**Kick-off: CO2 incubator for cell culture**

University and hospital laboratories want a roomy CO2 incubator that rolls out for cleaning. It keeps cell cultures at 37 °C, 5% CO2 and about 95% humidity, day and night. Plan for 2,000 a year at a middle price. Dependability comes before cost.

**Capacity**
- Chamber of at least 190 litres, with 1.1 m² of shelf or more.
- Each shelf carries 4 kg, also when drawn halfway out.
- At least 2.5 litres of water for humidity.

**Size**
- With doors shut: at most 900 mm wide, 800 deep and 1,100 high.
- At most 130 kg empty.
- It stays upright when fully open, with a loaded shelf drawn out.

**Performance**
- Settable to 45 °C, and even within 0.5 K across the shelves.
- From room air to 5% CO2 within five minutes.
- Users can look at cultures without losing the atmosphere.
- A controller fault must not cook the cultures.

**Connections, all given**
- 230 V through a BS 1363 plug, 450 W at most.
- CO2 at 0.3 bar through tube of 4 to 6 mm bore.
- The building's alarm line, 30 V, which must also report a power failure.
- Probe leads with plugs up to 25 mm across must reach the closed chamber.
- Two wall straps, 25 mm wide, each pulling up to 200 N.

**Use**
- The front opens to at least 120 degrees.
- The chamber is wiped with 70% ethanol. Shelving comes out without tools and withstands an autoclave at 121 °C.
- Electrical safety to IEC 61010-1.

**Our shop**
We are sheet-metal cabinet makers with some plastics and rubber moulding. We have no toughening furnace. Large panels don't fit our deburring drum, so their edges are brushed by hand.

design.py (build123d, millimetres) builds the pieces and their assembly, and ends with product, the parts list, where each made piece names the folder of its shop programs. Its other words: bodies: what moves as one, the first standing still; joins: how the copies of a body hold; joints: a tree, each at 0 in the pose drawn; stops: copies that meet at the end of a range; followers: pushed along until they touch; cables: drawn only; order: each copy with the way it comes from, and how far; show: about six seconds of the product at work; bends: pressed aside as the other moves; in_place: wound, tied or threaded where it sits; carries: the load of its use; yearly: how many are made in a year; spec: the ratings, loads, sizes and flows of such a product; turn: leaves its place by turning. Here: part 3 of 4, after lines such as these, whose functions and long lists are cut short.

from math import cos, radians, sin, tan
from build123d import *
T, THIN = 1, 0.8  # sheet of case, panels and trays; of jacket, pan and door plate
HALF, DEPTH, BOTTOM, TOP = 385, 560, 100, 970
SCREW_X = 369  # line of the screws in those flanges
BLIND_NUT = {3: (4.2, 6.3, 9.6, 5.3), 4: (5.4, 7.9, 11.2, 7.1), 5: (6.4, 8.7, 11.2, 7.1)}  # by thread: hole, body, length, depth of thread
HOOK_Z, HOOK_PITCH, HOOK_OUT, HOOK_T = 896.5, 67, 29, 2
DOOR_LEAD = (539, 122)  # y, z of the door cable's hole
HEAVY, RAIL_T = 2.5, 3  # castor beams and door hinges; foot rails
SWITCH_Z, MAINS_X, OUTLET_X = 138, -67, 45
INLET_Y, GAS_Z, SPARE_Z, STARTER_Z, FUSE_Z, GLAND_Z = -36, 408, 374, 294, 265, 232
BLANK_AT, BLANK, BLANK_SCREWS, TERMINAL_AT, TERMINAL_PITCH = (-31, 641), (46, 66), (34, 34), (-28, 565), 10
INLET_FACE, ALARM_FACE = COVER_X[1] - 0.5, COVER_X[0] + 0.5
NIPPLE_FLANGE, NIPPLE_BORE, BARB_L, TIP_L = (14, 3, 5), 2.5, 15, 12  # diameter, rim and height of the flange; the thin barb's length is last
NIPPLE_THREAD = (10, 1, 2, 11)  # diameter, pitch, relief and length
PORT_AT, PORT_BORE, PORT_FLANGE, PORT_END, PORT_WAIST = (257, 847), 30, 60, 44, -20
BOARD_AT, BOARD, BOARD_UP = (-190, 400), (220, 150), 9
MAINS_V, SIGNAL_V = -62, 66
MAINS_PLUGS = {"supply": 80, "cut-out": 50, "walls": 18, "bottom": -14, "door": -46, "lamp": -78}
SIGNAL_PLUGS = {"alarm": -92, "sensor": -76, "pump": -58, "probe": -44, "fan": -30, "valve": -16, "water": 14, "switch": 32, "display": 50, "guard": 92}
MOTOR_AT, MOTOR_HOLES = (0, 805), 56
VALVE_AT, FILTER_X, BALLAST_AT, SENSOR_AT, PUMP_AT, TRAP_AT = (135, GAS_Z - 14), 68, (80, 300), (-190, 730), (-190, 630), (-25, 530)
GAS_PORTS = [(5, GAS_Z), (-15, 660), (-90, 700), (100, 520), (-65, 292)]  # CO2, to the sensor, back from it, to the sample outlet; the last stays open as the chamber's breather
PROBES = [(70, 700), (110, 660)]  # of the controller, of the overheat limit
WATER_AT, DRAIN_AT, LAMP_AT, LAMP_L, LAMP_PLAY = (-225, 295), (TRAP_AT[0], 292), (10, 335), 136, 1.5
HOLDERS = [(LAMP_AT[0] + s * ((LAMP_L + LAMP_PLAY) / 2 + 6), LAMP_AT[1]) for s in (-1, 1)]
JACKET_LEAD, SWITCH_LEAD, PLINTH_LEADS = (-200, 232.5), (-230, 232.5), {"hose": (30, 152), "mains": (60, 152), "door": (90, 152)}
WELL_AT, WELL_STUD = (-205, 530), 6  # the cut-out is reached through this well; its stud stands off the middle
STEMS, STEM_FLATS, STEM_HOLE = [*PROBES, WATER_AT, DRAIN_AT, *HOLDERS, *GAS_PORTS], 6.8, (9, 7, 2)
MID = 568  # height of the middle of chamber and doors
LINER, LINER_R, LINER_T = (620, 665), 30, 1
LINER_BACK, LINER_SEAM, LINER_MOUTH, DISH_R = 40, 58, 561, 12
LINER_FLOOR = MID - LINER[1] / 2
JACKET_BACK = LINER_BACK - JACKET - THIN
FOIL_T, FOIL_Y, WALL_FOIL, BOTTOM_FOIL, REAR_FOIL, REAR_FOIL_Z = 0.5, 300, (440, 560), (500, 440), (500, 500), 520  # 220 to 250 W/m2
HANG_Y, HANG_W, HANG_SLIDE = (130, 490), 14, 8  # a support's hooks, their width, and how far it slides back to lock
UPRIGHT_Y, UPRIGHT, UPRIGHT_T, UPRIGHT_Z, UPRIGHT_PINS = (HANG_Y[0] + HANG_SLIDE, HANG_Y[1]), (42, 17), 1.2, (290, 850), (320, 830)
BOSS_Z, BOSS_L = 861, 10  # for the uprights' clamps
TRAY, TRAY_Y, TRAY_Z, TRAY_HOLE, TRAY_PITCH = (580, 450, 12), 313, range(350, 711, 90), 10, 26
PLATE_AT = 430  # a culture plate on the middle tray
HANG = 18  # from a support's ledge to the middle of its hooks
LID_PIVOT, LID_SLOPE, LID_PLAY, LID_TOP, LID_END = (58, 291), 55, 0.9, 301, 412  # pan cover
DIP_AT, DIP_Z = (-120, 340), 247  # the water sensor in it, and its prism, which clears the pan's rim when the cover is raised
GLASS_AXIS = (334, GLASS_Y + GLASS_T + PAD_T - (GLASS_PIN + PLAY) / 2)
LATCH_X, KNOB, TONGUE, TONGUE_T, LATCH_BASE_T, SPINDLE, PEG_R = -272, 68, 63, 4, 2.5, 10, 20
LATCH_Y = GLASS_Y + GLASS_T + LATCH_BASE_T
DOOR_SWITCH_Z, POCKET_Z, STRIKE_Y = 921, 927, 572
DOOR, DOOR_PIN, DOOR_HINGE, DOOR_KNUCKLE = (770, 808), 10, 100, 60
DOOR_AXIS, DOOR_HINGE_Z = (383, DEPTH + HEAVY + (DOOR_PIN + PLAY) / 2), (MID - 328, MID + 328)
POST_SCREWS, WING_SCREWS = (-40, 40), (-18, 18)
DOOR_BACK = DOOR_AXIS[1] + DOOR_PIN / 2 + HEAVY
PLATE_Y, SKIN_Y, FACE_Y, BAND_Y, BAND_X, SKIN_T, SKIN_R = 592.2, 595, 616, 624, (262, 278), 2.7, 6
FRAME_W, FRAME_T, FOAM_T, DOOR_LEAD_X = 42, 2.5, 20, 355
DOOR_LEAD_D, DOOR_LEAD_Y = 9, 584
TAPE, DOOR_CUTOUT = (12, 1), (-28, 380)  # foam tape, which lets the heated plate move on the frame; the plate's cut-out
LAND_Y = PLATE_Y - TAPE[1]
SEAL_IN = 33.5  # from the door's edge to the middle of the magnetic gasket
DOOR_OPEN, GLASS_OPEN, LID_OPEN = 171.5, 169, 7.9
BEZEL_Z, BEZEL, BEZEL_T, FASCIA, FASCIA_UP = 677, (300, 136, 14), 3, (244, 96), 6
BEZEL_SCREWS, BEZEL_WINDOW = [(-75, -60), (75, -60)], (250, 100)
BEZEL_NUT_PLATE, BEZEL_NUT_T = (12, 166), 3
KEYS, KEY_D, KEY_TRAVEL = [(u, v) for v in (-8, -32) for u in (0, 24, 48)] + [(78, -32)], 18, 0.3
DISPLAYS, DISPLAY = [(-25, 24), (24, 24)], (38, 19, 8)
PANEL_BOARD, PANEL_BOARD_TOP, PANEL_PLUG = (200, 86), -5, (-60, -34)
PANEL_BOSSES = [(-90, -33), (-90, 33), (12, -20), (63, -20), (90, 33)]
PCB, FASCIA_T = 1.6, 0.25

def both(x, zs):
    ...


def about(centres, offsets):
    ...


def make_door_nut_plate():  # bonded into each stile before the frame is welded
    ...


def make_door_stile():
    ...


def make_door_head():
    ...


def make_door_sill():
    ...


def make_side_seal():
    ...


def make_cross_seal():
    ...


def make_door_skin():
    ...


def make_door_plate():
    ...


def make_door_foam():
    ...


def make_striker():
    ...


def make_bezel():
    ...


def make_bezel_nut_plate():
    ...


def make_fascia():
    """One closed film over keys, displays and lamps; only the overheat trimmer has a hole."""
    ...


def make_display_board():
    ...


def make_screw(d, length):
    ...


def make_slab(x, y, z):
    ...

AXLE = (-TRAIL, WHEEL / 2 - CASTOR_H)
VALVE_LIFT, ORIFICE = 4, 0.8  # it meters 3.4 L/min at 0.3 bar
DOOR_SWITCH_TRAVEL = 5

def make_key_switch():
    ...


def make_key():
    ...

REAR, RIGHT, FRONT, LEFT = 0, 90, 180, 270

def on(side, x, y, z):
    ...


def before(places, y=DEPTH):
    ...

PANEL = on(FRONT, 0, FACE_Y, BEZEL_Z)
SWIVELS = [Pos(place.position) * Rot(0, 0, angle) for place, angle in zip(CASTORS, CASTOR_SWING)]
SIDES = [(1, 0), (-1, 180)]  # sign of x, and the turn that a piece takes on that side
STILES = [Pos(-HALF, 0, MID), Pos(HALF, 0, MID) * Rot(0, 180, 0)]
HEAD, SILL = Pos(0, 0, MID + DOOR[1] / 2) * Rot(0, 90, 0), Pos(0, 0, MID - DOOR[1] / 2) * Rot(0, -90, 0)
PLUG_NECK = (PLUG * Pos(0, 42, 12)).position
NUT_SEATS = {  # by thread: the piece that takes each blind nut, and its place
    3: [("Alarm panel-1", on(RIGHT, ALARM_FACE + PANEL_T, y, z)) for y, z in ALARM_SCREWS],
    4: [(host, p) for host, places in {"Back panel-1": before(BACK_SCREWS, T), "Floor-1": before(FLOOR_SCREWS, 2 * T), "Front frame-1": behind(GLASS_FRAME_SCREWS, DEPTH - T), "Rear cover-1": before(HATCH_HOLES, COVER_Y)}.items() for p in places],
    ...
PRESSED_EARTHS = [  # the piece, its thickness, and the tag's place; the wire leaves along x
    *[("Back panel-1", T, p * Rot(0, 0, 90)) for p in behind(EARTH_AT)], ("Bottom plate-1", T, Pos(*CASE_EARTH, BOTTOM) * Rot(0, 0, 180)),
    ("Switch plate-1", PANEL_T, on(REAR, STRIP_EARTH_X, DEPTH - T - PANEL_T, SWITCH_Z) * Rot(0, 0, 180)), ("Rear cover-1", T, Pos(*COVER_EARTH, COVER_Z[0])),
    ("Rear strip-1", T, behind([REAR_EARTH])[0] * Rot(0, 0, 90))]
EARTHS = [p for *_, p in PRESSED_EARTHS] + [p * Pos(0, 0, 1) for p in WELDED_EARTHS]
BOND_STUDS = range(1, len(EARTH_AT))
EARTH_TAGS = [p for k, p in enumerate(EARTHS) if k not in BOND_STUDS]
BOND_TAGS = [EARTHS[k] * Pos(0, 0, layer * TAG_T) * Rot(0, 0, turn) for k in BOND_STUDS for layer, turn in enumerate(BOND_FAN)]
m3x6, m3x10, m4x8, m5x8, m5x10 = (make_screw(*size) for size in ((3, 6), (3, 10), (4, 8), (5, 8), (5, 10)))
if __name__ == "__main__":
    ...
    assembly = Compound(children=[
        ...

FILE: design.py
        *[p * make_door_nut_plate() for p in before(both(SCREW_X, DOOR_HINGE_Z), DOOR_BACK + FRAME_T)],  # Door nut plate
        *[on(REAR, SCREW_X, DOOR_BACK - HEAVY, z) * m5x10 for z in about(DOOR_HINGE_Z, WING_SCREWS)],  # Wing screw
        *[on(REAR, -SCREW_X, DOOR_BACK, z) * m5x8 for z in about(DOOR_HINGE_Z, WING_SCREWS)],  # Stile screw
        *[p * make_door_stile() for p in STILES],  # Door stile
        HEAD * make_door_head(),  # Door head-1
        SILL * make_door_sill(),  # Door sill-1
        *[p * make_side_seal() for p in STILES],  # Side seal
        *[p * make_cross_seal() for p in (HEAD, SILL)],  # Cross seal
        *[p * on(FRONT, SEAL_IN, DEPTH + 1, 0) * make_slab(9, DOOR[1] - 2 * SEAL_IN + 9, 3) for p in STILES],  # Side magnet
        *[p * on(FRONT, SEAL_IN, DEPTH + 1, 0) * make_slab(9, DOOR[0] - 2 * SEAL_IN - 9, 3) for p in (HEAD, SILL)],  # Cross magnet
        *[p * on(FRONT, FRAME_W - TAPE[0] / 2, LAND_Y, 0) * make_slab(TAPE[0], DOOR[1] - 2 * FRAME_W, TAPE[1]) for p in STILES],  # Side tape
        *[p * on(FRONT, FRAME_W - TAPE[0] / 2, LAND_Y, 0) * make_slab(TAPE[0], DOOR[0] - 2 * (FRAME_W - TAPE[0]), TAPE[1]) for p in (HEAD, SILL)],  # Cross tape
        on(FRONT, 0, PLATE_Y, MID) * make_door_plate(),  # Door plate-1
        on(REAR, 0, PLATE_Y, DOOR_SWITCH_Z) * make_striker(),  # Striker-1
        on(FRONT, 0, PLATE_Y + THIN, MID) * make_slab(640, 680, 0.3),  # Door heater-1
        before([DOOR_CUTOUT], PLATE_Y + THIN + 0.3)[0] * make_slab(8, 20, 4),  # Door cut-out-1
        on(FRONT, 0, FACE_Y - SKIN_T - FOAM_T, MID) * make_door_foam(),  # Door foam-1
        Pos(0, 0, MID) * make_door_skin(),  # Door skin-1
        PANEL * make_bezel(),  # Bezel-1
        PANEL * Pos(0, BEZEL_SCREWS[0][1], -SKIN_T - BEZEL_NUT_T) * Rot(0, 0, 90) * make_bezel_nut_plate(),  # Bezel nut plate-1
        *[PANEL * Pos(u, v, BEZEL_T) * m3x10 for u, v in BEZEL_SCREWS],  # Bezel screw
        PANEL * Pos(0, 0, FASCIA_UP) * make_fascia(),  # Fascia-1
        PANEL * Pos(0, 0, PANEL_BOARD_TOP - PCB) * make_display_board(),  # Display board-1
        *[PANEL * Pos(u, v, PANEL_BOARD_TOP - PCB) * Rot(180, 0, 0) * make_screw(2.9, 9.5) for u, v in PANEL_BOSSES],  # Display screw
        *[PANEL * Pos(u, v, PANEL_BOARD_TOP) * make_slab(*DISPLAY) for u, v in DISPLAYS],  # Display
        *[PANEL * Pos(u, v, PANEL_BOARD_TOP) * make_key_switch() for u, v in KEYS],  # Key switch
        *[PANEL * Pos(u, v, PANEL_BOARD_TOP) * make_key() for u, v in KEYS],  # Key
    ])


# Wiring and sampling hoses, as points on the cabinet; a point on the door carries the word "door".
# Plugs, push-on terminals and the cores of the two sheathed signal cables aren't drawn

def cord(finish, d, *points):
    """Hangs in a smooth curve through its points."""
    spots = [Vector(p[:3]) for p in points]
    ways = [(b - a).normalized() for a, b in zip(spots, spots[1:])]
    through = [[p[3] if len(p) > 3 else "cabinet", [round(v, 1) for v in p[:3]], [round(v, 2) for v in (a + b).normalized()]] for p, a, b in zip(points, ways[:1] + ways, ways + ways[-1:])]
    return {"d": d, "finish": finish, "through": through}


def cable(finish, d, *points):
    """Is laid straight from point to point, and bends near them."""
    laid = [points[0]]
    for a, b in zip(points, points[1:]):
        run = Vector(b[:3]) - Vector(a[:3])
        if run.length > 70:
            laid += [(*(Vector(a[:3]) + run.normalized() * s), *a[3:]) for s in (22, run.length - 22)]
        laid.append(b)
    return cord(finish, d, *laid)


def pair(colours, *points, d=1.8):
    return [cable(f"{colour} plastic", d, *[(p[0] + dx, *p[1:]) for p in points]) for colour, dx in zip(colours, (-1.9, 1.9, 0))]


def socket(name):
    u, v, high = (MAINS_PLUGS[name], MAINS_V, 11) if name in MAINS_PLUGS else (SIGNAL_PLUGS[name], SIGNAL_V, 5)
    return [(BOARD_AT[0] + u, y, BOARD_AT[1] + v) for y in (-BOARD_UP - PCB - high, -42)]


def onto(at, y):
    """The end of a lead that comes down on something on the back panel."""
    return [(at[0], y - 16, at[1]), (at[0], y, at[1])]


def coil(left, right, low, y):
    """One turn of the cord, which hangs under the hook."""
    top, x = HOOK_Z - 32, (left + right) / 2
    return [(x + (right - left) / 2 * sin(radians(a)), y, (top + low) / 2 + (top - low) / 2 * cos(radians(a))) for a in range(45, 360, 45)] + [(SCREW_X + 4, y, top)]


def earth(k):
    """The end of a wire that runs into an earth tag; the last tag is on the door."""
    return [(*(EARTH_TAGS[k] * Pos(x, 0, z)).position, *["door"] * (k == len(EARTH_TAGS) - 1)) for x, z in ((32, 5), (17, 2.2))]


def bond(tag):
    """The start of a bonding wire, which leaves its tag straight and arches away from the panel."""
    return [tuple((tag * Pos(x, 0, z)).position) for x, z in ((17, 2.2), (30, 5), (40, 17), (30, 29))]


def plinth(lead):
    x, z = PLINTH_LEADS[lead]
    return [(x, y, z) for y in (-25, 0, 25)]


def to_switch(side, z):
    return [*plinth("mains"), (MAINS_X + side * 5.5, 480, SWITCH_Z + z), (MAINS_X + side * 5.5, DEPTH - T - 26, SWITCH_Z + z)]

MAINS, SIGNAL, POWERED = ("brown", "blue"), ("red", "black"), ("red", "black", "white")
SENSOR_WIRE = 1.4  # 0.2 mm2, as the small plugs of the 5 V sensors take
GAP_Y, FOIL_FACE, FOIL_END = LINER_BACK - 6, LINER_BACK - LINER_T - FOIL_T, FOIL_Y - WALL_FOIL[0] / 2 + 8  # middle of the air jacket behind the liner; where the foils' leads end
JACKET_WAY = [(JACKET_LEAD[0], y, JACKET_LEAD[1]) for y in (-25, 0, JACKET_BACK + 3)]
DOOR_LOOP = [(280, 500, 130), (330, *DOOR_LEAD), (HALF - 15, *DOOR_LEAD), (HALF + 6, *DOOR_LEAD), (415, 560, 116), (392, DOOR_LEAD_Y, 122), *[(DOOR_LEAD_X, DOOR_LEAD_Y, z, "door") for z in (148, 172)]]
DOOR_WAY = [*plinth("door"), *DOOR_LOOP, *[(x, y, 184, "door") for x, y in ((DOOR_LEAD_X - 20, DOOR_LEAD_Y), (14, DOOR_LEAD_Y), (0, DOOR_LEAD_Y + 2), (0, 596))]]
CORD_END = (INLET_FACE - 8, INLET_Y, GLAND_Z)
FUSE_X, STARTER_X = INLET_FACE - 32, INLET_FACE - 26
BONDS = [[*plinth("mains"), (60, 50, 120)], [*plinth("mains"), (70, 520, 150)], [(165, -55, 200), (172, -45, 150)], [(135, -28, 205)], [(20, -30, 225), *JACKET_WAY, (-225, GAP_Y, 250)], DOOR_WAY]
TIE = [(6, -44, 46), (-4, -22, 52), (-15, -6, 40), (-15, -10, 18), (-6, -14, 14), (6, -18, 14), (15, -24, 17), (14, -42, 30), (6, -47, 48), (2, -50, 95)]  # holds the coiled cord on a hook
PLUG_TIE = [(321, -68, 590), (320, -40, 602), (308, -33, 606), (303, -50, 602), (310, -73, 594), (324, -70, 586), (350, -66, 560), (385, -62, 528)]  # holds the plug's end to the cord
CABLES = [
    cord("grey plastic", 8, CORD_END, (INLET_FACE + 20, INLET_Y, GLAND_Z), (271, INLET_Y, 251), (305, -50, 340), (316, -72, 470), (314, -64, 640), (325, -46, 790), (SCREW_X + 4, -30, HOOK_Z - 40),
          *coil(287, 480, 624, -26), *coil(297, 466, 674, -18), *coil(303, 450, 715, -10), *coil(309, 440, 737, -34), (420, -40, 872), (462, -30, 842), (440, -20, 832), (380, -20, 852), (322, -38, 790), (308, -42, 650), (312, -40, 580), (*PLUG_NECK, "plug")),
    cord("black plastic", 3, *[(SCREW_X + x, y, HOOK_Z - z) for x, y, z in TIE]),
    cord("black plastic", 3, *PLUG_TIE),
    cable("brown plastic", 2.4, CORD_END, (160, INLET_Y, 240), (155, INLET_Y, FUSE_Z - 3), (FUSE_X, INLET_Y, FUSE_Z - 3)),
    cable("brown plastic", 2.4, (FUSE_X, INLET_Y, FUSE_Z + 3), (140, INLET_Y, FUSE_Z - 3), *to_switch(1, -5)),
    cable("blue plastic", 2.4, CORD_END, (150, INLET_Y, 228), *to_switch(-1, -5)),
    cable("green-yellow plastic", 2.4, CORD_END, (160, -28, 250), *earth(0)),
    *[cable("green-yellow plastic", 2.4, *bond(tag), *way, *earth(k)) for k, (tag, way) in enumerate(zip(BOND_TAGS, BONDS), 1)],  # case, front strip, rear cover, rear strip, liner, door plate
    *[cable(f"{colour} plastic", 2.4, *socket("supply"), (-60, -40, 250), *to_switch(side, 5)) for colour, side in zip(MAINS, (1, -1))],
    *pair(("brown", "brown"), *socket("cut-out"), (-140, -60, 500), *[(WELL_AT[0], y, WELL_AT[1]) for y in (-25, 0, 12)], (WELL_AT[0] + 6, LINER_BACK - 6, WELL_AT[1])),
    *pair(MAINS, *socket("bottom"), *JACKET_WAY, (JACKET_LEAD[0], 55, LINER_FLOOR - 7), (JACKET_LEAD[0], FOIL_END, LINER_FLOOR - 1.3)),
    *pair(MAINS, *socket("walls"), *JACKET_WAY, (-185, GAP_Y, 250), (-180, FOIL_FACE, 278)),  # the rear foil's terminals feed the side and top foils
    *[wire for s in (-1, 1) for wire in pair(MAINS, (s * 240, FOIL_FACE, MID), (s * 262, GAP_Y, MID), (s * 305, GAP_Y, MID), (s * 316, 50, MID), (s * 316, 70, MID), (s * 312, FOIL_END, MID))],
    *pair(MAINS, (-100, FOIL_FACE, 760), (-100, GAP_Y, 782), (-100, GAP_Y, 895), (-100, 50, 906), (-100, 70, 906), (-100, FOIL_END, LINER_FLOOR + LINER[1] + 1.3)),
    cable("brown plastic", 1.8, *socket("door"), (-200, -45, 290), *DOOR_WAY, *[(DOOR_CUTOUT[0] - 2, y, z, "door") for y, z in ((606, 215), (595.5, DOOR_CUTOUT[1] - 10))]),
    cable("brown plastic", 1.8, *[(DOOR_CUTOUT[0] + 2, y, z, "door") for y, z in ((595.5, DOOR_CUTOUT[1] - 10), (597, 320), (PLATE_Y + 1.1, MID - 335))]),
    cable("blue plastic", 1.8, *socket("door"), (-204, -45, 290), *DOOR_WAY, (0, PLATE_Y + 1.1, MID - 335, "door")),
    cable("ivory plastic", DOOR_LEAD_D, *DOOR_LOOP),  # sleeve, held by the clamp in the case
    cord("black plastic", 2.5, *[(4.5 * cos(radians(a)), 593, 184 + 4.5 * sin(radians(a)), "door") for a in range(0, 361, 60)]),  # tie, which takes the pull in the door
    cable("brown plastic", 1.8, *socket("lamp"), (-60, -50, 310), *onto((BALLAST_AT[0] - 25, BALLAST_AT[1]), -28)),
    cable("brown plastic", 1.8, *onto((BALLAST_AT[0] + 25, BALLAST_AT[1]), -28)[::-1], *onto(HOLDERS[1], -8)),
    cable("blue plastic", 1.8, *socket("lamp"), (-160, -50, 350), *onto(HOLDERS[0], -8)),
    *[cable("white plastic", 1.8, *onto(at, -8)[::-1], (145, INLET_Y, STARTER_Z + 36), (155, INLET_Y, STARTER_Z + dz), (STARTER_X, INLET_Y, STARTER_Z + dz)) for at, dz in zip(HOLDERS, (-4, 4))],
    *pair(SIGNAL, *socket("fan"), (-110, -55, 560), (-20, -60, 740), *onto((MOTOR_AT[0], MOTOR_AT[1] - 20), -44)),
    *pair(SIGNAL, *socket("valve"), (100, -50, 470), (VALVE_AT[0], INLET_Y, GAS_Z + 52), (VALVE_AT[0], INLET_Y, GAS_Z + 36)),
    *pair(SIGNAL, *socket("pump"), *onto((PUMP_AT[0] - 20, PUMP_AT[1] - 8), -30)),
    *pair(POWERED, *socket("sensor"), (-260, -48, 660), *onto((SENSOR_AT[0], SENSOR_AT[1] - 15), -30)),
    *[wire for name, at in zip(("probe", "guard"), PROBES) for wire in pair(SIGNAL, *socket(name), (20, -60, 600), *onto(at, -8), d=SENSOR_WIRE)],
    *pair(POWERED, *socket("water"), (-310, -50, 480), (-310, -40, 310), *onto(WATER_AT, -8), d=SENSOR_WIRE),
    cable("white silicone", 3.5, (WATER_AT[0], LINER_BACK + 28, WATER_AT[1]), (WATER_AT[0], 100, 285), (-240, 140, 250), (-200, 170, 275),  # plugged into its socket, with slack to raise the cover
          *[(x, y, z, "pan cover") for x, y, z in ((-171, 170, 283), (-150, 175, 290), (DIP_AT[0], 300, 294), (DIP_AT[0], DIP_AT[1] - 5, 292))]),
    *[cable("white plastic", 1.8, *socket("alarm"), (-295, TERMINAL_AT[0], TERMINAL_AT[1] + dz), (ALARM_FACE + 9, TERMINAL_AT[0], TERMINAL_AT[1] + dz)) for dz in (-5, 5)],
    cable("grey plastic", 4, *socket("switch"), (-190, -55, 380), *[(SWITCH_LEAD[0], y, SWITCH_LEAD[1]) for y in (-25, 0, 12)], (-270, 16, 270), (-270, 16, 900), (-240, 50, 935), *[(0, y, POCKET_Z) for y in (440, 485, 499)],
          *[(8 * sin(radians(a)), 504 + a / 30, POCKET_Z + 8 * cos(radians(a))) for a in range(0, 721, 60)], (0, DEPTH - 22, DOOR_SWITCH_Z)),  # two turns of slack, to draw the switch out
    cable("grey plastic", 4, *socket("display"), (-30, -55, 380), *DOOR_WAY, (0, 602, 215, "door"), *[(x, 602, BEZEL_Z + PANEL_PLUG[1], "door") for x in (0, -PANEL_PLUG[0])], (-PANEL_PLUG[0], FACE_Y + PANEL_BOARD_TOP - PCB, BEZEL_Z + PANEL_PLUG[1], "door")),
    cable("clear silicone hose", 8, *onto(GAS_PORTS[1], -12)[::-1], (GAS_PORTS[1][0], -60, 620), (GAS_PORTS[1][0], -64, 550), *onto((TRAP_AT[0] + 10, TRAP_AT[1]), -34)),  # falls all the way to the trap
    cable("clear silicone hose", 8, *onto((TRAP_AT[0] - 10, TRAP_AT[1]), -34)[::-1], (-70, -62, 560), (-150, -62, 622), *onto((PUMP_AT[0] + 8, PUMP_AT[1]), -34)),
    cable("clear silicone hose", 8, *[(TRAP_AT[0], y, z) for y, z in ((-24, TRAP_AT[1] - 40), (-24, 470), (-62, 420), (-62, 275), (-50, 262), (-38, 275))], *onto(DRAIN_AT, -12)),  # the condensate runs through a water seal back into the pan
    cable("clear silicone hose", 8, *onto((PUMP_AT[0] - 8, PUMP_AT[1]), -34)[::-1], (-206, -62, 680), *onto((SENSOR_AT[0] - 25, SENSOR_AT[1]), -34)),
    cable("clear silicone hose", 8, *onto((SENSOR_AT[0] + 25, SENSOR_AT[1]), -34)[::-1], (-120, -58, 712), *onto(GAS_PORTS[2], -12)),
    cable("clear silicone hose", 8, *onto(GAS_PORTS[3], -12)[::-1], (100, -62, 470), (100, -62, 260), *plinth("hose"), (OUTLET_X, 480, SWITCH_Z), (OUTLET_X, DEPTH - 18, SWITCH_Z)),
]


def n(name, *numbers):
    """Copies of a piece: 1 to a count, or from one number to another."""
    first, last = numbers if len(numbers) == 2 else (1, *(numbers or (1,)))
    return [f"{name}-{k}" for k in range(first, last + 1)]


def made(material, finish, *names, **words):
    return {name: {"folder": name.lower().replace(" ", "_"), "material": material, "finish": finish, **words} for name in names}


def standard(size, *names, **words):
    return {name: {"bought": size, **words} for name in names}


def bought(what, material, finish, grams, *names, **words):
    return {name: {"bought": what, "material": material, "finish": finish, "grams": grams, **words} for name in names}


def thread(male, d, pitch, start, end):
    return {"male": male, "d": d, "pitch": pitch, "from": [0, 0, start], "to": [0, 0, end]}


def blind_nut(d, pitch, name, material, finish):
    *_, length, depth = BLIND_NUT[d]
    return bought(f"blind self-clinching nut M{d}, {length} long, for sheet from 1 mm", material, finish, d / 2, name, threads=[thread(False, d, pitch, -0.9, depth - 0.9)])


def join(kind, these, *those):
    return [[a, b, kind] for a in these for b in those]


def paired(kind, these, those):
    return [[a, b, kind] for a, b in zip(these, those)]


def put(copies, way=None, travel=40):
    return {"put": copies, "from": way, "travel": travel} if way else {"put": copies}


def hang(copies, *path):
    return {"put": copies, "path": path}


def group(name, way, travel, *steps):
    return [{"group": name, "steps": list(steps)}, put([f"@{name}"], way, travel)]


def outward(place):
    return [round(v) for v in place.z_axis.direction]


def nuts(host):
    """Steps that press a piece's blind nuts in."""
    return [put([f"Blind nut M{d}-{k}"], outward(p), 12) for d, seats in NUT_SEATS.items() for k, (copy, p) in enumerate(seats, 1) if copy == host]


def tagged(k, *under):
    """Steps that fasten the tags on the earth stud of that number."""
    return [put([copy], outward(EARTHS[k - 1]), 12) for copy in (*under, *TAGS[k - 1], f"Earth lock washer-{k}", f"Earth nut-{k}")]


def hinge(name, on_body, at, axis, span=None, **words):
    return {"name": name, "type": "hinge", "on": on_body, "moves": name, "at": list(at), "axis": axis, **({"range": span} if span else {}), **words}


def slide(name, on_body, at, axis, span, **words):
    return {**hinge(name, on_body, at, axis, span, **words), "type": "slide"}


def act(name, joint, grip, at, by, curve, **words):
    move = {"joint": joint, "from": curve[0][0], "to": curve[-1][0]} if joint else {}
    return {"act": name, **move, "grip": grip, "at": list(at), "hold": "Deck-1", "by": by, "curve": curve, "source": "worked", **words}


PX, NX, PY, NY, PZ, NZ = [1, 0, 0], [-1, 0, 0], [0, 1, 0], [0, -1, 0], [0, 0, 1], [0, 0, -1]
IVORY, GALVANISED, STAINLESS = "#dcdad0 paint", "galvanised steel DX51D", "stainless steel 304"
CASTOR, VALVE, MOTOR = "low twin-wheel castor 38, plate 74 x 54, 80 kg", "solenoid valve 2/2 for CO2, closed at rest, 12 V 2 W, 0.8 mm orifice, 6 mm barbs", "brushless fan motor 12 V 4 W, 1500 rpm, sealed long nose, 6 mm D shaft"
ROCKER, DOOR_SWITCH, KEY = "rocker switch 31 x 25, 2-pole, 16 A 250 V", "plunger door switch 10 mm, snap-in, 12 V", "tactile switch 12 x 12 with round cap, 2.6 N"
STEM = [thread(True, 8, 1.25, -LINER_BACK + 2, -LINER_BACK - 8)]
OPEN = {"door": DOOR_OPEN, "latch": 90, "glass": 100}
CASE = n("Right side") + n("Left side") + n("Top")
DOOR_FRAME = n("Door stile", 2) + n("Door head") + n("Door sill")
SEALS = n("Side seal", 2) + n("Cross seal", 2)
MAGNETS = n("Side magnet", 2) + n("Cross magnet", 2)
TAPES = n("Side tape", 2) + n("Cross tape", 2)
TAGS = [n("Earth tag"), *[n("Bonding tag", 2 * k - 1, 2 * k) for k in BOND_STUDS], *[[copy] for copy in n("Earth tag", 2, 7)]]  # by stud
UPRIGHTS = ["Rear upright-1", "Upright-1", "Rear upright-2", "Upright-2"]
FOILS = n("Wall heater", 2) + n("Top heater") + n("Rear heater") + n("Bottom heater")

product = {
    "name": "CO2 incubator, 215 L, on a roller base",
    "yearly": 2000,
    "pieces": {
        **made(GALVANISED, IVORY, "Right side", "Left side", "Top", "Front frame", "Back panel", "Floor", "Foot rail", "Bottom plate", "Rear strip", "Front strip", "Switch plate", "Rear cover", "Hatch", "Deck", "Castor beam"),
        **made(GALVANISED, "zinc steel", "Inlet panel", "Alarm panel", "Blanking plate", "Jacket", "Jacket back"),
        **made("steel DC01", "zinc steel", "Hook", "Foot clamp", "Door nut plate", "Bezel nut plate"),
        **made(STAINLESS, "stainless steel", "Liner", "Liner back", "Shaft sleeve", "Hanger pin", "Duct pin", "Upright", "Rear upright", "Upright clamp", "Tray support", "Tray", "Rear duct", "Top duct", "Water pan", "Pan cover"),
        **made(STAINLESS, "stainless steel", "Glass hinge post", "Glass hinge wing", "Glass hinge pin", "Glass nut plate", "Keeper", "Door hinge post", "Door hinge wing", "Door hinge pin", "Door plate", "Striker"),
        **made("foam", "#e6d9a8 foam", "Insulation", "Door foam"),  # rigid polyurethane of 35 kg/m3
        **made("silicone", "#e4e8e2 rubber", "Port cap", "Inner gasket", "Glass pad"),
        **made("ABS", "black plastic", "Access port"),
        **made("ABS", "#dcdad0 plastic", "Door skin"),
        **made("ABS", "#eeeddc plastic", "Bezel"),
        **made("PVC", "#dcdad0 plastic", "Door stile", "Door head", "Door sill", "Stem spacer", "Well", "Switch pocket"),
        **made("PVC", "#e8dcb8 plastic", "Side seal", "Cross seal", flexible=True),  # plasticised PVC
        **made("PA6", "white plastic", "Bearer"),
        **made("PC", "clear", "Fascia", flexible=True),
        **made("PC", "light grey plastic", "Latch base"),
        **made("PBT-GF30", "light grey plastic", "Latch knob"),
        **made("PP", "white plastic", "Fan"),
        **made("soda-lime glass", "clear", "Glass"),
        **made("brass C360", "brass", "Nipple", threads=[thread(True, *NIPPLE_THREAD[:2], -NIPPLE_THREAD[2], -NIPPLE_THREAD[3])]),
        **made("FR4", "green", "Control board", "Display board"),
        **standard("ISO7045 M5x10", "Frame screw", "Wing screw"),
        **standard("ISO7045 M5x8", "Strip screw", "Hook screw", "Clamp screw", "Spare screw", "Stile screw"),
        **standard("ISO7045 M4x8", "Back screw", "Cover screw", "Hatch screw", "Unit screw", "Panel screw"),
        **standard("ISO7045 M4x8", "Fitting screw", material=STAINLESS, finish="stainless steel"),
        **standard("ISO7045 M4x14", "Glass screw", material=STAINLESS, finish="stainless steel"),
        **standard("ISO7045 M3x6", "Board screw", "Blanking screw"),
        **standard("ISO7045 M3x10", "Terminal screw", "Bezel screw"),
        **standard("TAPPING 2.9x9.5", "Display screw"),
        **standard("TAPPING 3.5x9.5", "Latch screw", material=STAINLESS, finish="stainless steel"),
        **standard("ISO4032 M10x1", "Nipple nut"),
        **standard("ISO4032 M8", "Stem nut"),
        **standard("ISO4032 M5", "Castor nut"),
        **standard("ISO4035 M8", "Sensor nut", material=STAINLESS, finish="stainless steel"),
        **standard("ISO4032 M4", "Earth nut", "Cut-out nut"),
        **standard("ORING 9.5x1.5", "Latch seal", material="silicone", finish="white rubber"),
        **standard("STUD M4x10", "Earth stud"),
        **bought("self-clinching stud M5 x 10, for sheet to 2.5 mm", "steel", "zinc steel", 1.7, "Castor stud", threads=[thread(True, 5, 0.8, HEAVY + 0.2, 10)]),
        **bought("blind self-clinching standoff M3, 10 long, for sheet from 1 mm", "steel", "zinc steel", 0.8, "Standoff", threads=[thread(False, 3, 0.5, 4, 10)]),
        **blind_nut(3, 0.5, "Blind nut M3", "steel", "zinc steel"),
        **blind_nut(4, 0.7, "Blind nut M4", "steel", "zinc steel"),
        **blind_nut(5, 0.8, "Blind nut M5", "steel", "zinc steel"),
        **blind_nut(4, 0.7, "Duct nut", "stainless steel 420", "stainless steel"),  # a hardened grade, as stainless sheet needs
        **bought("weld stud M4 x 8, ISO 13918 PT, stainless A2", STAINLESS, "stainless steel", 0.7, "Weld stud", threads=[thread(True, 4, 0.7, 2, 8)]),
        **bought("blind tapped weld boss M4, 8 x 10, foot 18, stainless A2", STAINLESS, "stainless steel", 5.5, "Weld boss", threads=[thread(False, 4, 0.7, 2.5, BOSS_L)]),
        **bought("weld nut DIN929 M10", "mild steel S235", "steel", 10, "Weld nut", threads=[thread(False, 10, 1.5, 0, 8)]),
        **bought("steel levelling foot M10 x 40, base 32, 300 kg", "steel", "zinc steel", 80, "Foot", threads=[thread(True, 10, 1.5, 15, 55)]),
        **bought("knurled thumb screw M4 x 8, with collar, head 16 x 9.5", "stainless steel 303", "stainless steel", 8, "Thumb screw", threads=[thread(True, 4, 0.7, 0, -8)]),
        **bought("nylon blanking screw M5 x 6, flat head 16.5", "pa66", "white plastic", 0.5, "Top plug", threads=[thread(True, 5, 0.8, 0, -6)]),
        **bought("hole plug 22 mm, flat head 26, panel 0.8 to 3.2", "pa66", "white plastic", 1.5, "Pour plug"),
        **bought("rubber bung for a 25 mm bore, 8 long, bored 5", "rubber", "black rubber", 4.5, "Bung"),
        **bought("hole plug 16 mm, flat head 20, panel 0.8 to 3.2", "pa66", "white plastic", 1, "Side plug"),
        **bought("rubber grommet for a 12 mm hole, 12 x 8, 1 mm panel", "rubber", "black rubber", 0.9, "Grommet", flexible=True),
        **bought("rubber strain-relief bush for a 16 mm hole, clamps a 9 mm sleeve", "rubber", "black rubber", 1.6, "Cable clamp", flexible=True),
        **bought("stainless washer 6 x 12 x 1", STAINLESS, "stainless steel", 0.7, "Stud washer"),  # seats the tag round the stud's flange
        **bought("toothed lock washer DIN6798 A 4.3", "spring steel", "zinc steel", 0.2, "Earth lock washer", "Hatch washer"),
        **bought("nylon washer 5.3 x 8 x 1", "pa66", "white plastic", 0.1, "Glass hinge washer"),
        **bought("nylon washer 10.3 x 15 x 1", "pa66", "white plastic", 0.1, "Door hinge washer"),
        **bought("nylon spacer 4.2 x 8 x 7", "pa66", "white plastic", 0.3, "Glass bush"),
        **bought("PTFE washer 10.2 x 22 x 1", "PTFE", "white plastic", 0.6, "Thrust washer"),
        **bought("double-sided acrylic foam tape 12 x 1", "foam", "grey foam", 6, "Side tape", "Cross tape"),
        **bought("silicone tube 13 x 18, cut 12 long", "silicone", "white rubber", 1.7, "Motor seal", flexible=True),
        **bought("stainless washer 3.8 x 22 x 1.5", STAINLESS, "stainless steel", 4, "Latch washer"),
        **bought("stainless slit spring collar for a 6 mm shaft", "stainless spring steel 301", "stainless steel", 0.5, "Fan spring", flexible=True),
        **bought(CASTOR, "steel", "zinc steel", 120, "Castor plate"),
        **bought(CASTOR, "steel", "grey steel", 130, "Castor body"),
        **bought(CASTOR, "pa6", "white plastic", 70, "Castor wheels"),
        **bought("flexible magnet strip 9 x 3 for door gaskets", "ferrite magnet", "black", 72, "Side magnet", "Cross magnet"),
        **bought("self-adhesive foil heater 230 V 55 W, 440 x 560", "aluminium", "aluminium", 150, "Wall heater", "Top heater"),
        **bought("self-adhesive foil heater 230 V 55 W, 500 x 500, with cut-outs", "aluminium", "aluminium", 150, "Rear heater"),
        **bought("self-adhesive foil heater 230 V 55 W, 500 x 440", "aluminium", "aluminium", 130, "Bottom heater"),
        **bought("self-adhesive foil heater 230 V 70 W, 640 x 680", "aluminium", "aluminium", 200, "Door heater"),
        **bought("insulated bimetal thermostat with M4 lug, opens at 70 C, with 98 C thermal fuse, 250 V 5 A", "pbt", "white plastic", 2, "Cut-out"),
        **bought("insulated flat bimetal thermostat, self-resetting thermal cut-out, opens at 65 C, 250 V 2 A", "pbt", "white plastic", 2, "Door cut-out"),
        **bought(MOTOR, "aluminium", "grey steel", 260, "Fan motor"),
        **bought(MOTOR, STAINLESS, "stainless steel", 90, "Motor shaft"),
        **bought("stainless bulkhead barb for 6 mm hose, M8 stem with silicone seal", STAINLESS, "stainless steel", 18, "Gas port", threads=STEM),
        **bought("stainless bulkhead vent, 4 mm bore, M8 stem with slotted end and silicone seal", STAINLESS, "stainless steel", 16, "Breather", threads=STEM),
        **bought("stainless bulkhead barb for 6 mm hose, with spout, M8 stem with silicone seal", STAINLESS, "stainless steel", 20, "Drain port", threads=STEM),
        **bought("NTC thermistor probe 10k, 0.1 K interchangeable, M8 stem with silicone seal", STAINLESS, "stainless steel", 22, "Temperature probe", threads=STEM),
        **bought("optical prism water level sensor 5 V, M8 stem, three-core lead with plug", "PSU", "white plastic", 8, "Water sensor", threads=[thread(True, 8, 1.25, 0.5, 7)]),
        **bought("sealed bulkhead socket with its plug, 3 poles, M8 stem with silicone seal", "PSU", "white plastic", 12, "Sensor socket", threads=STEM),
        **bought("water trap for sample gas, with 0.3 micron hydrophobic filter and drain barb", "aluminium", "aluminium", 90, "Water trap"),
        **bought("sealed lamp holder G5, 250 V, M8 stem", "pbt", "white plastic", 14, "Lamp holder", threads=STEM),
        **bought("germicidal UV lamp T5 G5 4 W, 254 nm", "quartz glass", "clear", 18, "UV lamp"),
        **bought("choke ballast 230 V for a 4 W lamp", "steel", "white paint", 320, "Ballast"),
        **bought("glow starter 230 V in a snap-in holder", "PC", "white plastic", 14, "Glow starter"),
        **bought("snap-in fuse holder 5 x 20 with fuse T3.15 A 250 V", "pbt", "black plastic", 9, "Fuse holder"),
        **bought("heated infrared CO2 sensor 0 to 20%, 12 V 3 W, output 0 to 4 V, with self-zeroing valve", "aluminium", "aluminium", 160, "CO2 sensor"),
        **bought("diaphragm gas pump 12 V 2 W, 0.5 L/min", "pbt", "black plastic", 70, "Sample pump"),
        **bought(VALVE, STAINLESS, "black plastic", 110, "Gas valve"),
        **bought(VALVE, "stainless steel 430", "steel", 5, "Valve plunger"),
        **bought("in-line gas filter 50 mm, 0.3 micron, 6 mm barbs", "PP", "white plastic", 16, "Gas filter"),
        **bought("silicone hose 5 x 9", "silicone", "white rubber", 3, "Gas hose", "Elbow hose", flexible=True),
        **bought("rubber end cap for a 5 mm barb", "rubber", "black rubber", 1, "Outlet cap"),
        **bought("spiral cable gland M16 x 1.5, cable 4.5 to 10 mm, nylon", "pa6", "#b4b8c0 plastic", 10, "Cord gland", threads=[thread(True, 16, 1.5, 0, -8)]),
        **bought("nylon locknut M16 x 1.5", "pa6", "#b4b8c0 plastic", 1.3, "Gland nut", threads=[thread(False, 16, 1.5, 0, 5)]),
        **bought("mains plug BS 1363, 13 A 250 V, earthed, with fuse", "pa6", "black plastic", 60, "Mains plug"),
        **bought("feed-through barrier terminal, 2 poles, 30 V 2 A", "pbt", "black plastic", 10, "Alarm terminal"),
        **bought("M4 ring tag to crimp, for 0.5 to 1.5 mm2", "copper, tinned", "tin", 0.6, "Earth tag", "Bonding tag"),
        **bought(ROCKER, "pa66", "black plastic", 11, "Mains switch"),
        **bought(ROCKER, "pc", "red plastic", 4, "Rocker"),
        **bought(DOOR_SWITCH, "pa66", "white plastic", 3, "Door switch"),
        **bought(DOOR_SWITCH, "pa66", "white plastic", 1, "Switch plunger"),
        **bought(KEY, "pa66", "black plastic", 1, "Key switch"),
        **bought(KEY, "ABS", "dark grey plastic", 1.4, "Key"),
        **bought("LED display, 3 digits of 14 mm, green, common cathode", "epoxy", "#18200c plastic", 6, "Display"),
        **bought("6-well culture plate, SBS", "PS", "clear", 60, "Culture plate", prop=True),
    },
    "bodies": {
        "cabinet": CASE,
        "door": DOOR_FRAME + SEALS + MAGNETS + TAPES + n("Door hinge wing", 2) + n("Door hinge pin", 2) + n("Door nut plate", 4) + n("Wing screw", 4) + n("Stile screw", 4)
        + n("Bezel screw", 2) + n("Display screw", 5) + n("Display", 2) + n("Key switch", 7)
        + [f"{name}-1" for name in ("Door plate", "Striker", "Door heater", "Door cut-out", "Door foam", "Door skin", "Bezel", "Bezel nut plate", "Fascia", "Display board")] + ["Weld stud-2", "Stud washer-2", *TAGS[-1], "Earth lock washer-10", "Earth nut-10"],
        "glass": n("Glass") + n("Glass hinge wing", 2) + n("Glass pad", 4) + n("Glass nut plate", 2) + n("Glass screw", 4) + n("Glass bush", 4) + n("Latch base") + n("Latch seal"),
        "latch": n("Latch knob") + n("Thrust washer") + n("Latch washer") + n("Latch screw"),
        **{f"tray {k}": [f"Tray-{k}"] for k in range(1, 6)},
        **{f"key {k}": [f"Key-{k}"] for k in range(1, 8)},
        **{f"swivel {k}": [f"Castor body-{k}"] for k in range(1, 5)},
        **{f"wheels {k}": [f"Castor wheels-{k}"] for k in range(1, 5)},
        "plate": n("Culture plate"), "pan": n("Water pan"), "pan cover": n("Pan cover") + n("Water sensor") + n("Sensor nut"), "port cap": n("Port cap"), "plug": n("Mains plug"),
        "fan": n("Motor shaft") + n("Fan") + n("Fan spring"), "valve": n("Valve plunger"), "mains": n("Rocker"), "door switch": n("Switch plunger"),
    },
    "joins": [
        # spot welds
        *join("weld", n("Top"), *CASE[:2]), *join("weld", n("Front frame"), *CASE, "Floor-1"),
        *paired("weld", n("Foot rail", 2), CASE), *join("weld", n("Foot rail", 2), "Floor-1", "Bottom plate-1"), *paired("weld", n("Weld nut", 4), ["Foot rail-1"] * 2 + ["Foot rail-2"] * 2),
        *join("weld", n("Castor beam", 2), "Deck-1"), ["Switch plate-1", "Front strip-1", "weld"], ["Striker-1", "Door plate-1", "weld"],
        # TIG seams and stud welds
        *join("weld", n("Liner back"), "Liner-1", "Shaft sleeve-1", *n("Duct pin", 4)),
        *join("weld", n("Liner"), *n("Hanger pin", 8), *n("Weld boss", 4)), *join("weld", n("Rear duct"), *n("Hanger pin", 9, 10)), *paired("weld", ["Liner back-1", "Door plate-1", "Liner back-1"], n("Weld stud", 3)),
        ["Jacket-1", "Jacket back-1", "solder"],  # MIG brazed, which spares the zinc
        *join("weld", n("Side seal", 2), *n("Cross seal", 2)), *join("weld", n("Door stile", 2), "Door head-1", "Door sill-1"),  # the mitres, on a hot plate
        # self-clinching fasteners: the sheet flows into a groove under the knurl, which isn't drawn
        *[[f"Blind nut M{d}-{k}", host, "press"] for d, seats in NUT_SEATS.items() for k, (host, _) in enumerate(seats, 1)], *join("press", n("Duct nut", 2), "Rear duct-1"),
        *paired("press", n("Earth stud", 8), [host for host, *_ in PRESSED_EARTHS]), *join("press", n("Standoff", 8), "Back panel-1"),
        *join("press", n("Castor stud", 8), "Castor beam-1"), *join("press", n("Castor stud", 9, 16), "Castor beam-2"),
        # the foam bonds to what it fills; elastic sealant, adhesive foil and solvent cement
        *join("glue", n("Insulation"), *CASE, "Back panel-1", "Floor-1", "Jacket-1", "Jacket back-1"),
        ["Jacket-1", "Front frame-1", "glue"], ["Switch pocket-1", "Front frame-1", "glue"], *join("glue", n("Access port"), "Back panel-1", "Liner back-1"),
        *join("glue", n("Bearer", 2), "Jacket-1"), *join("glue", n("Stem spacer", len(STEMS)) + n("Well"), "Insulation-1"), ["Bezel nut plate-1", "Door skin-1", "glue"],
        *join("glue", FOILS[:3] + n("Bottom heater"), "Liner-1"), ["Rear heater-1", "Liner back-1", "glue"], ["Latch base-1", "Glass-1", "glue"],
        *join("glue", DOOR_FRAME, "Door skin-1"), *paired("glue", SEALS + TAPES, DOOR_FRAME * 2), *join("glue", TAPES, "Door plate-1"),
        *paired("glue", n("Door nut plate", 4), ["Door stile-1"] * 2 + ["Door stile-2"] * 2),
        *join("glue", n("Door heater"), "Door plate-1", "Door cut-out-1"), ["Door foam-1", "Door skin-1", "glue"], ["Fascia-1", "Bezel-1", "glue"],
        ["Bezel-1", "Door skin-1", "glue"],  # a bead of sealant under its whole rim
        # thread-locking compound, which also seals the screws through the glass
        *paired("glue", n("Castor nut", 16), n("Castor stud", 16)), ["Latch screw-1", "Latch knob-1", "glue"],
        *[[f"{screw}-{k}", f"{plate}-{first + (k - 1) // 2}", "glue"] for screw, plate, first in (("Glass screw", "Glass nut plate", 1), ("Wing screw", "Door nut plate", 3)) for k in range(1, 5)],
        # solder, push fits, curls closed on their pins, snaps, and what only hangs or stands
        *join("solder", n("Display", 2) + n("Key switch", 7), "Display board-1"),
        ["Inner gasket-1", "Liner-1", "press"], ["Inner gasket-1", "Front frame-1", "snap"], *paired("press", n("Bung", 2), ["Well-1", "Switch pocket-1"]),
        ["Port cap-2", "Access port-1", "press"], ["Outlet cap-1", "Nipple-2", "press"], ["Motor seal-1", "Shaft sleeve-1", "press"],
        ["Fan spring-1", "Motor shaft-1", "clamp"], *join("snap", n("UV lamp"), *n("Lamp holder", 2)),
        *paired("press", ["Gas hose-1"] * 2 + ["Gas hose-2"] * 2 + ["Elbow hose-1"] * 2, ["Nipple-1", "Gas valve-1", "Gas valve-1", "Gas filter-1", "Gas filter-1", "Gas port-1"]),
        *paired("crimp", n("Door hinge wing", 2) + n("Glass hinge post", 2), n("Door hinge pin", 2) + n("Glass hinge pin", 2)),
        *join("snap", n("Pour plug", 2), "Back panel-1"), ["Side plug-1", "Left side-1", "snap"], *join("snap", n("Glow starter") + n("Fuse holder"), "Inlet panel-1"),
        ["Mains switch-1", "Switch plate-1", "snap"], ["Door switch-1", "Front frame-1", "snap"],
        *join("rests", n("Foot", 4), "Deck-1"), *join("rests", n("Rear duct"), *n("Duct pin", 4)),
        *paired("rests", [u for u in UPRIGHTS for _ in UPRIGHT_PINS], n("Hanger pin", 8)),
        *join("rests", n("Tray support", 5), "Upright-1"), *join("rests", n("Tray support", 6, 10), "Upright-2"),  # the rear hooks are shut in
    ],
    "joints": [
        hinge("door", "cabinet", (*DOOR_AXIS, MID), NZ, [0, DOOR_OPEN], holds_by=["Side magnet-1", "Front frame-1"]),
        hinge("glass", "cabinet", (*GLASS_AXIS, MID), NZ, [0, GLASS_OPEN], after={"door": DOOR_OPEN, "latch": 90}, holds_by=["Latch knob-1", "Keeper-1"]),
        hinge("latch", "glass", (LATCH_X, LATCH_Y, MID), PY, [0, 90], after={"door": DOOR_OPEN}, holds_by=["Latch seal-1", "Latch knob-1"]),
        *[slide(f"tray {k}", "cabinet", (0, TRAY_Y, z), PY, [0, TRAY[1]], after=OPEN, comes_out=True) for k, z in enumerate(TRAY_Z, 1)],
        slide("plate", "tray 3", (0, PLATE_AT, TRAY_Z[2]), PZ, [0, 40], after={**OPEN, "tray 3": 225}, loose=True),
        hinge("pan cover", "cabinet", (0, *LID_PIVOT), PX, [0, LID_OPEN], after=OPEN, holds_by="hand"),  # the lowest tray ends it
        slide("pan", "cabinet", (0, 220, LINER_FLOOR), PY, [0, 1300], after={**OPEN, "pan cover": LID_OPEN}, loose=True),
        slide("port cap", "cabinet", (PORT_AT[0], 0, PORT_AT[1]), NY, [0, 20], loose=True, holds_by=["Port cap-1", "Access port-1"]),
        hinge("plug", "cabinet", PLUG_NECK, PY, [-20, 20], slack=True),
        hinge("fan", "cabinet", (MOTOR_AT[0], 0, MOTOR_AT[1]), PY),
        slide("valve", "cabinet", (VALVE_AT[0], INLET_Y, GAS_Z), PZ, [0, VALVE_LIFT], holds_by="load"),  # its coil lifts it and its own spring reseats it
        hinge("mains", "cabinet", (MAINS_X, DEPTH + 0.1, SWITCH_Z), PX, [0, 16], holds_by=["Rocker-1", "Mains switch-1"]),
        slide("door switch", "cabinet", (0, DEPTH, DOOR_SWITCH_Z), PY, [0, DOOR_SWITCH_TRAVEL]),
        *[slide(f"key {k}", "door", (-u, FACE_Y, BEZEL_Z + v), NY, [0, KEY_TRAVEL], holds_by="hand") for k, (u, v) in enumerate(KEYS, 1)],
        *[hinge(f"swivel {k}", "cabinet", p.position, PZ) for k, p in enumerate(SWIVELS, 1)],
        *[hinge(f"wheels {k}", f"swivel {k}", (p * Pos(0, *AXLE)).position, list(p.x_axis.direction)) for k, p in enumerate(SWIVELS, 1)],
    ],
    "stops": [
        {"joint": "door", "at": 0, "between": ["Side seal-1", "Front frame-1"]},
        {"joint": "door", "at": DOOR_OPEN, "between": ["Door stile-2", "Right side-1"]},
        {"joint": "glass", "at": 0, "between": ["Glass-1", "Inner gasket-1"]},
        *[{"joint": "latch", "at": at, "between": ["Latch knob-1", "Latch base-1"]} for at in (0, 90)],
        *[{"joint": f"tray {k}", "at": 0, "between": [f"Tray-{k}", f"Tray support-{k}"]} for k in range(1, 6)],
        {"joint": "pan", "at": 0, "between": ["Water pan-1", "Liner back-1"]},
        {"joint": "pan cover", "at": 0, "between": ["Pan cover-1", "Liner-1"]},
    ],
    "bends": [["Inner gasket-1", "Glass-1"]],
    "followers": [{"joint": "door switch", "between": ["Switch plunger-1", "Striker-1"], "toward": 1}],
    "cables": CABLES,
    "order": [  # case and base are painted once welded, and each wire is laid when its ends are in
        put(n("Top")), *nuts("Top-1"), put(n("Right side"), PX), put(n("Left side"), NX), *group("floor", NZ, 120, put(n("Floor")), *nuts("Floor-1")), *nuts("Right side-1"), *nuts("Left side-1"),
        *[step for k in (1, 2) for step in group(f"rail {k}", NZ, 100, put([f"Foot rail-{k}"]), hang(n("Weld nut", 2 * k - 1, 2 * k), [0, 0, 3], [(-40, 40)[k - 1], 0, 0]))],
        *group("frame", PY, 40, put(n("Front frame")), *nuts("Front frame-1")), *group("bottom", NZ, 40, put(n("Bottom plate")), put(["Earth stud-5"], NZ)),
        *group("pocket", NY, 500, put(n("Switch pocket")), put(["Bung-2"], NY)),
        *group("jacket", NY, 560, put(n("Jacket")), put(n("Jacket back"), NY), put(n("Stem spacer", len(STEMS)) + n("Well") + ["Grommet-6"], NY)),
        *group("back", NY, 60, put(n("Back panel")), *nuts("Back panel-1"), put(n("Standoff", 8) + n("Earth stud", 4), PY)),
        put(n("Back screw", 2) + n("Hook", 2) + n("Grommet", 2), NY, 60), put(n("Hook screw", 4), NY),
        # the case is foamed face down, before the liner is in: a collapsible plug backs the jacket and cores the holes, and the seams are taped
        {"put": n("Insulation"), "in_place": "poured"}, put(n("Pour plug", 2), NY), hang(n("Bearer", 2), [0, 0, 20], [0, 520, 0]),
        *group("chamber", PY, 600, put(n("Liner")), put(n("Liner back"), NY), put(n("Shaft sleeve") + ["Weld stud-1", "Weld stud-3"], NY), put(n("Duct pin", 4), PY, 600),
               put(n("Hanger pin", 4) + n("Weld boss", 2), NX), put(n("Hanger pin", 5, 8) + n("Weld boss", 3, 4), PX),
               *[put([foil], way, 60) for foil, way in zip(FOILS, (PX, NX, PZ, NY, NZ))], *tagged(9, "Stud washer-1")),
        *[put([copy], NY, 60) for copy in ("Stud washer-3", "Cut-out-1", "Cut-out nut-1", "Bung-1", "Access port-1")],
        put(n("Door switch") + n("Switch plunger"), PY), put(n("Top plug", 2), PZ), put(n("Inner gasket"), PY),
        put(n("Door hinge post", 2) + n("Glass hinge post", 2), PY), put(n("Frame screw", 4) + n("Spare screw", 4) + n("Fitting screw", 4), PY),
        put(n("Foot", 4), NZ, 60), put(n("Side plug"), NX), put(n("Cable clamp"), PX), *[step for k in range(1, 6) for step in tagged(k)],
        *group("rear strip", NY, 40, put(n("Rear strip")), put(["Earth stud-8"], PY), *tagged(8)), put(n("Grommet", 3, 5) + n("Strip screw", 4), NY),
        *group("front strip", PY, 50, put(n("Switch plate")), put(["Earth stud-6"], PY), put(n("Front strip"), PY), *tagged(6),
               put(["Nipple-2"], PY), put(["Nipple nut-2"], NY), put(n("Outlet cap"), PY), put(n("Mains switch") + n("Rocker"), PY)),
        put(n("Strip screw", 5, 8), PY),
        put(n("Temperature probe", 2) + n("Sensor socket") + n("Drain port") + n("Lamp holder", 2) + n("Gas port", len(GAS_PORTS) - 1) + n("Breather"), PY, 600), put(n("Stem nut", len(STEMS)), NY), put(n("UV lamp"), PY, 560),
        put(n("Fan motor") + n("Motor shaft"), NY, 80), put(n("Ballast") + n("CO2 sensor") + n("Sample pump") + n("Water trap"), NY),
        *group("gas train", NY, 60, put(n("Gas valve") + n("Valve plunger")), put(n("Gas hose"), PX), put(["Gas hose-2"], NX), put(n("Gas filter"), NX), put(n("Elbow hose"), NX)),

        put(n("Unit screw", 14) + n("Control board"), NY, 60), put(n("Board screw", 8), NY),
        *group("inlet", PX, 60, put(n("Inlet panel")), put(n("Nipple") + n("Glow starter") + n("Fuse holder") + n("Cord gland"), PX), put(n("Nipple nut") + n("Gland nut"), NX)),
        *group("alarm", NY, 80, put(n("Alarm panel")), *nuts("Alarm panel-1"), put(n("Blanking plate") + n("Alarm terminal"), NX), put(n("Blanking screw", 4) + n("Terminal screw", 2), NX)),
        put(n("Panel screw", 4), NY, 80), *group("cover", NY, 100, put(n("Rear cover")), *nuts("Rear cover-1"), put(["Earth stud-7"], NZ), *tagged(7)),
        put(n("Cover screw", 6) + n("Hatch"), NY, 90), put(n("Hatch washer", 2), NY), put(n("Hatch screw", 2) + n("Port cap"), NY),
        put(n("Mains plug"), NY, 80),
        put(["Port cap-2"] + n("Motor seal"), PY, 560), put(n("Fan"), PY, 560), put(n("Fan spring"), PY, 560),
        {"group": "duct", "steps": [put(n("Rear duct")), put(n("Duct nut", 2), NY), put(["Hanger pin-9"], PX), put(["Hanger pin-10"], NX)]}, hang(["@duct"], [0, 0, 12], [0, 560, 0]),
        put(n("Top duct"), PY, 520), put(n("Thumb screw", 2), PY, 520),
        hang(UPRIGHTS[:2], [0, 0, 12], [-25, 0, 0], [0, 480, 0]), hang(UPRIGHTS[2:], [0, 0, 12], [25, 0, 0], [0, 480, 0]),
        put(n("Upright clamp", 2), NX), put(n("Upright clamp", 3, 4), PX), put(n("Thumb screw", 3, 4), NX), put(n("Thumb screw", 5, 6), PX),
        put(n("Water pan"), PY, 560), {"group": "pan cover", "steps": [put(n("Pan cover")), put(n("Water sensor"), NZ), put(n("Sensor nut"), PZ)]}, hang(["@pan cover"], [0, 55 * cos(radians(LID_SLOPE)), 55 * sin(radians(LID_SLOPE))], [0, 560, 0]),
        *[{**hang([copy], [0, HANG_SLIDE, 0], [0, 0, 6.5], [-15 * s, 0, 0], [0, 520, 0]), "turn": {"at": [0, HANG_Y[0] - HANG_W / 2, z + HANG], "axis": PX, "angle": 0.5}}  # it comes off by lifting its front and pulling
          for copy, (s, z) in zip(n("Tray support", 10), [(s, z) for s, _ in SIDES for z in TRAY_Z])],
        put(n("Tray", 5), PY, 520), hang(n("Culture plate"), [0, 0, 10], [0, 220, 0]),
        {"group": "glass door", "steps": [
            put(n("Glass")), put(n("Glass bush", 4) + n("Latch base"), PY), put(n("Glass pad", 2) + n("Latch seal"), NY), put(n("Glass nut plate", 2), NY), put(n("Glass pad", 3, 4), PY), put(n("Glass hinge wing", 2) + n("Latch knob"), PY),
            put(n("Glass screw", 4), PY), put(n("Thrust washer"), NY), put(n("Latch washer"), NY), put(n("Latch screw"), NY)]},
        put(["@glass door"], PY), put(n("Glass hinge washer", 2), PY), put(n("Glass hinge pin", 2), PZ, 70),
        put(n("Keeper"), NX), put(n("Fitting screw", 5, 6), PY),
        *group("door", PY, 60, *[step for k, way in ((1, None), (2, PX)) for step in group(f"stile {k}", way, 40, put([f"Door stile-{k}"]), put([f"Door nut plate-{2 * k - 1}"], NZ, 120), put([f"Door nut plate-{2 * k}"], PZ, 120))],
               put(n("Door hinge wing", 2), NY), put(n("Wing screw", 4) + n("Stile screw", 4), NY), put(n("Door head"), PZ), put(n("Door sill"), NZ), put(TAPES[:2], PY), put(TAPES[2:], PY),
               *group("plate", PY, 40, put(n("Door plate")), put(n("Striker"), NY), put(["Weld stud-2"], PY), *tagged(10, "Stud washer-2"), put(n("Door heater"), PY), put(n("Door cut-out"), PY)),
               put(n("Door foam"), PY), *group("skin", PY, 40, put(n("Door skin")), put(n("Bezel nut plate"), NY)),
               *group("seal", NY, 40, *[step for seal, magnet, along, way in zip(SEALS, MAGNETS, (PZ, PZ, PX, PX), (None, PX, PZ, NZ))
                                        for step in group(seal.lower(), way, 40, put([seal]), put([magnet], along, 780))]),
               *group("panel", PY, 40, put(n("Bezel")), put(n("Fascia"), PY),
                      *group("display", NY, 30, put(n("Display board")), put(n("Display", 2), PY), *[put([f"Key switch-{k}", f"Key-{k}"], PY) for k in range(1, 8)]), put(n("Display screw", 5), NY)),
               put(n("Bezel screw", 2), PY)),
        put(n("Door hinge washer", 2), PX), put(n("Door hinge pin", 2), PZ, 110),
        *group("base", NZ, 60, put(n("Deck")), *nuts("Deck-1"),
               *[step for k in (1, 2) for step in group(f"beam {k}", NZ, 40, put([f"Castor beam-{k}"]), put(n("Castor stud", 8 * k - 7, 8 * k), PZ))],
               *[put([f"Castor {part}-{k}" for part in ("plate", "body", "wheels")], NZ) for k in range(1, 5)],
               *[hang(n("Castor nut", k, k + 1), [0, 0, -5.4], [s * 25, 0, 0], [0, 0, -50]) for k, s in zip(range(1, 17, 2), (-1, 1, -1, 1, 1, -1, 1, -1))]),
        put(n("Foot clamp"), PX, 60), put(["Foot clamp-2"], NX, 60), put(n("Clamp screw", 2), PX), put(n("Clamp screw", 3, 4), NX),
    ],
    "show": [
        {"move": {"mains": 16, "valve": VALVE_LIFT, "fan": 720}, "light": True, "seconds": 1},
        {"move": {"door": DOOR_OPEN, "valve": 0}, "seconds": 1.5},
        {"move": {"latch": 90}, "seconds": 0.6},
        {"move": {"glass": 100}, "seconds": 1.4},
        {"move": {"tray 3": 225}, "seconds": 1},
        {"move": {"plate": 40}, "seconds": 0.5},
    ],
    "carries": [{"on": [tray], "newtons": 50} for tray in n("Tray", 5)],
    "spec": {
        "size": [800, 712, 972], "grams": 118000, "volts": 230, "watts": 380,
        "hot": {**dict.fromkeys(FOILS, 56), "Bottom heater-1": 58, "Door heater-1": 68},  # at full power: 37 C and 1 K for each 12 W/m2; the door at its cut-out
        "flows": [{"of": "CO2", "bar": 0.3, "in": [INLET_FACE + 19 + TIP_L, INLET_Y, GAS_Z], "out": [GAS_PORTS[0][0], LINER_BACK + 2, GAS_Z], "open": {"valve": VALVE_LIFT}, "shut": {"valve": 0}, "bore": ORIFICE}],
        "mates": [["Culture plate-1", "SBS plate"]],
        "wetted": n("Liner") + n("Liner back") + n("Water pan") + n("Pan cover") + n("Rear duct") + n("Top duct") + n("Tray", 5) + n("Fan") + n("Glass") + n("Inner gasket") + ["Port cap-2"]
        + UPRIGHTS + n("Upright clamp", 4) + n("Water sensor") + n("Drain port") + n("Tray support", 10) + n("Access port") + n("Motor seal") + n("Glass nut plate", 2) + n("Glass pad", 2) + n("Latch seal") + n("Latch washer"),
        "meets": ["water", "ethanol"], "range_c": [5, 50],
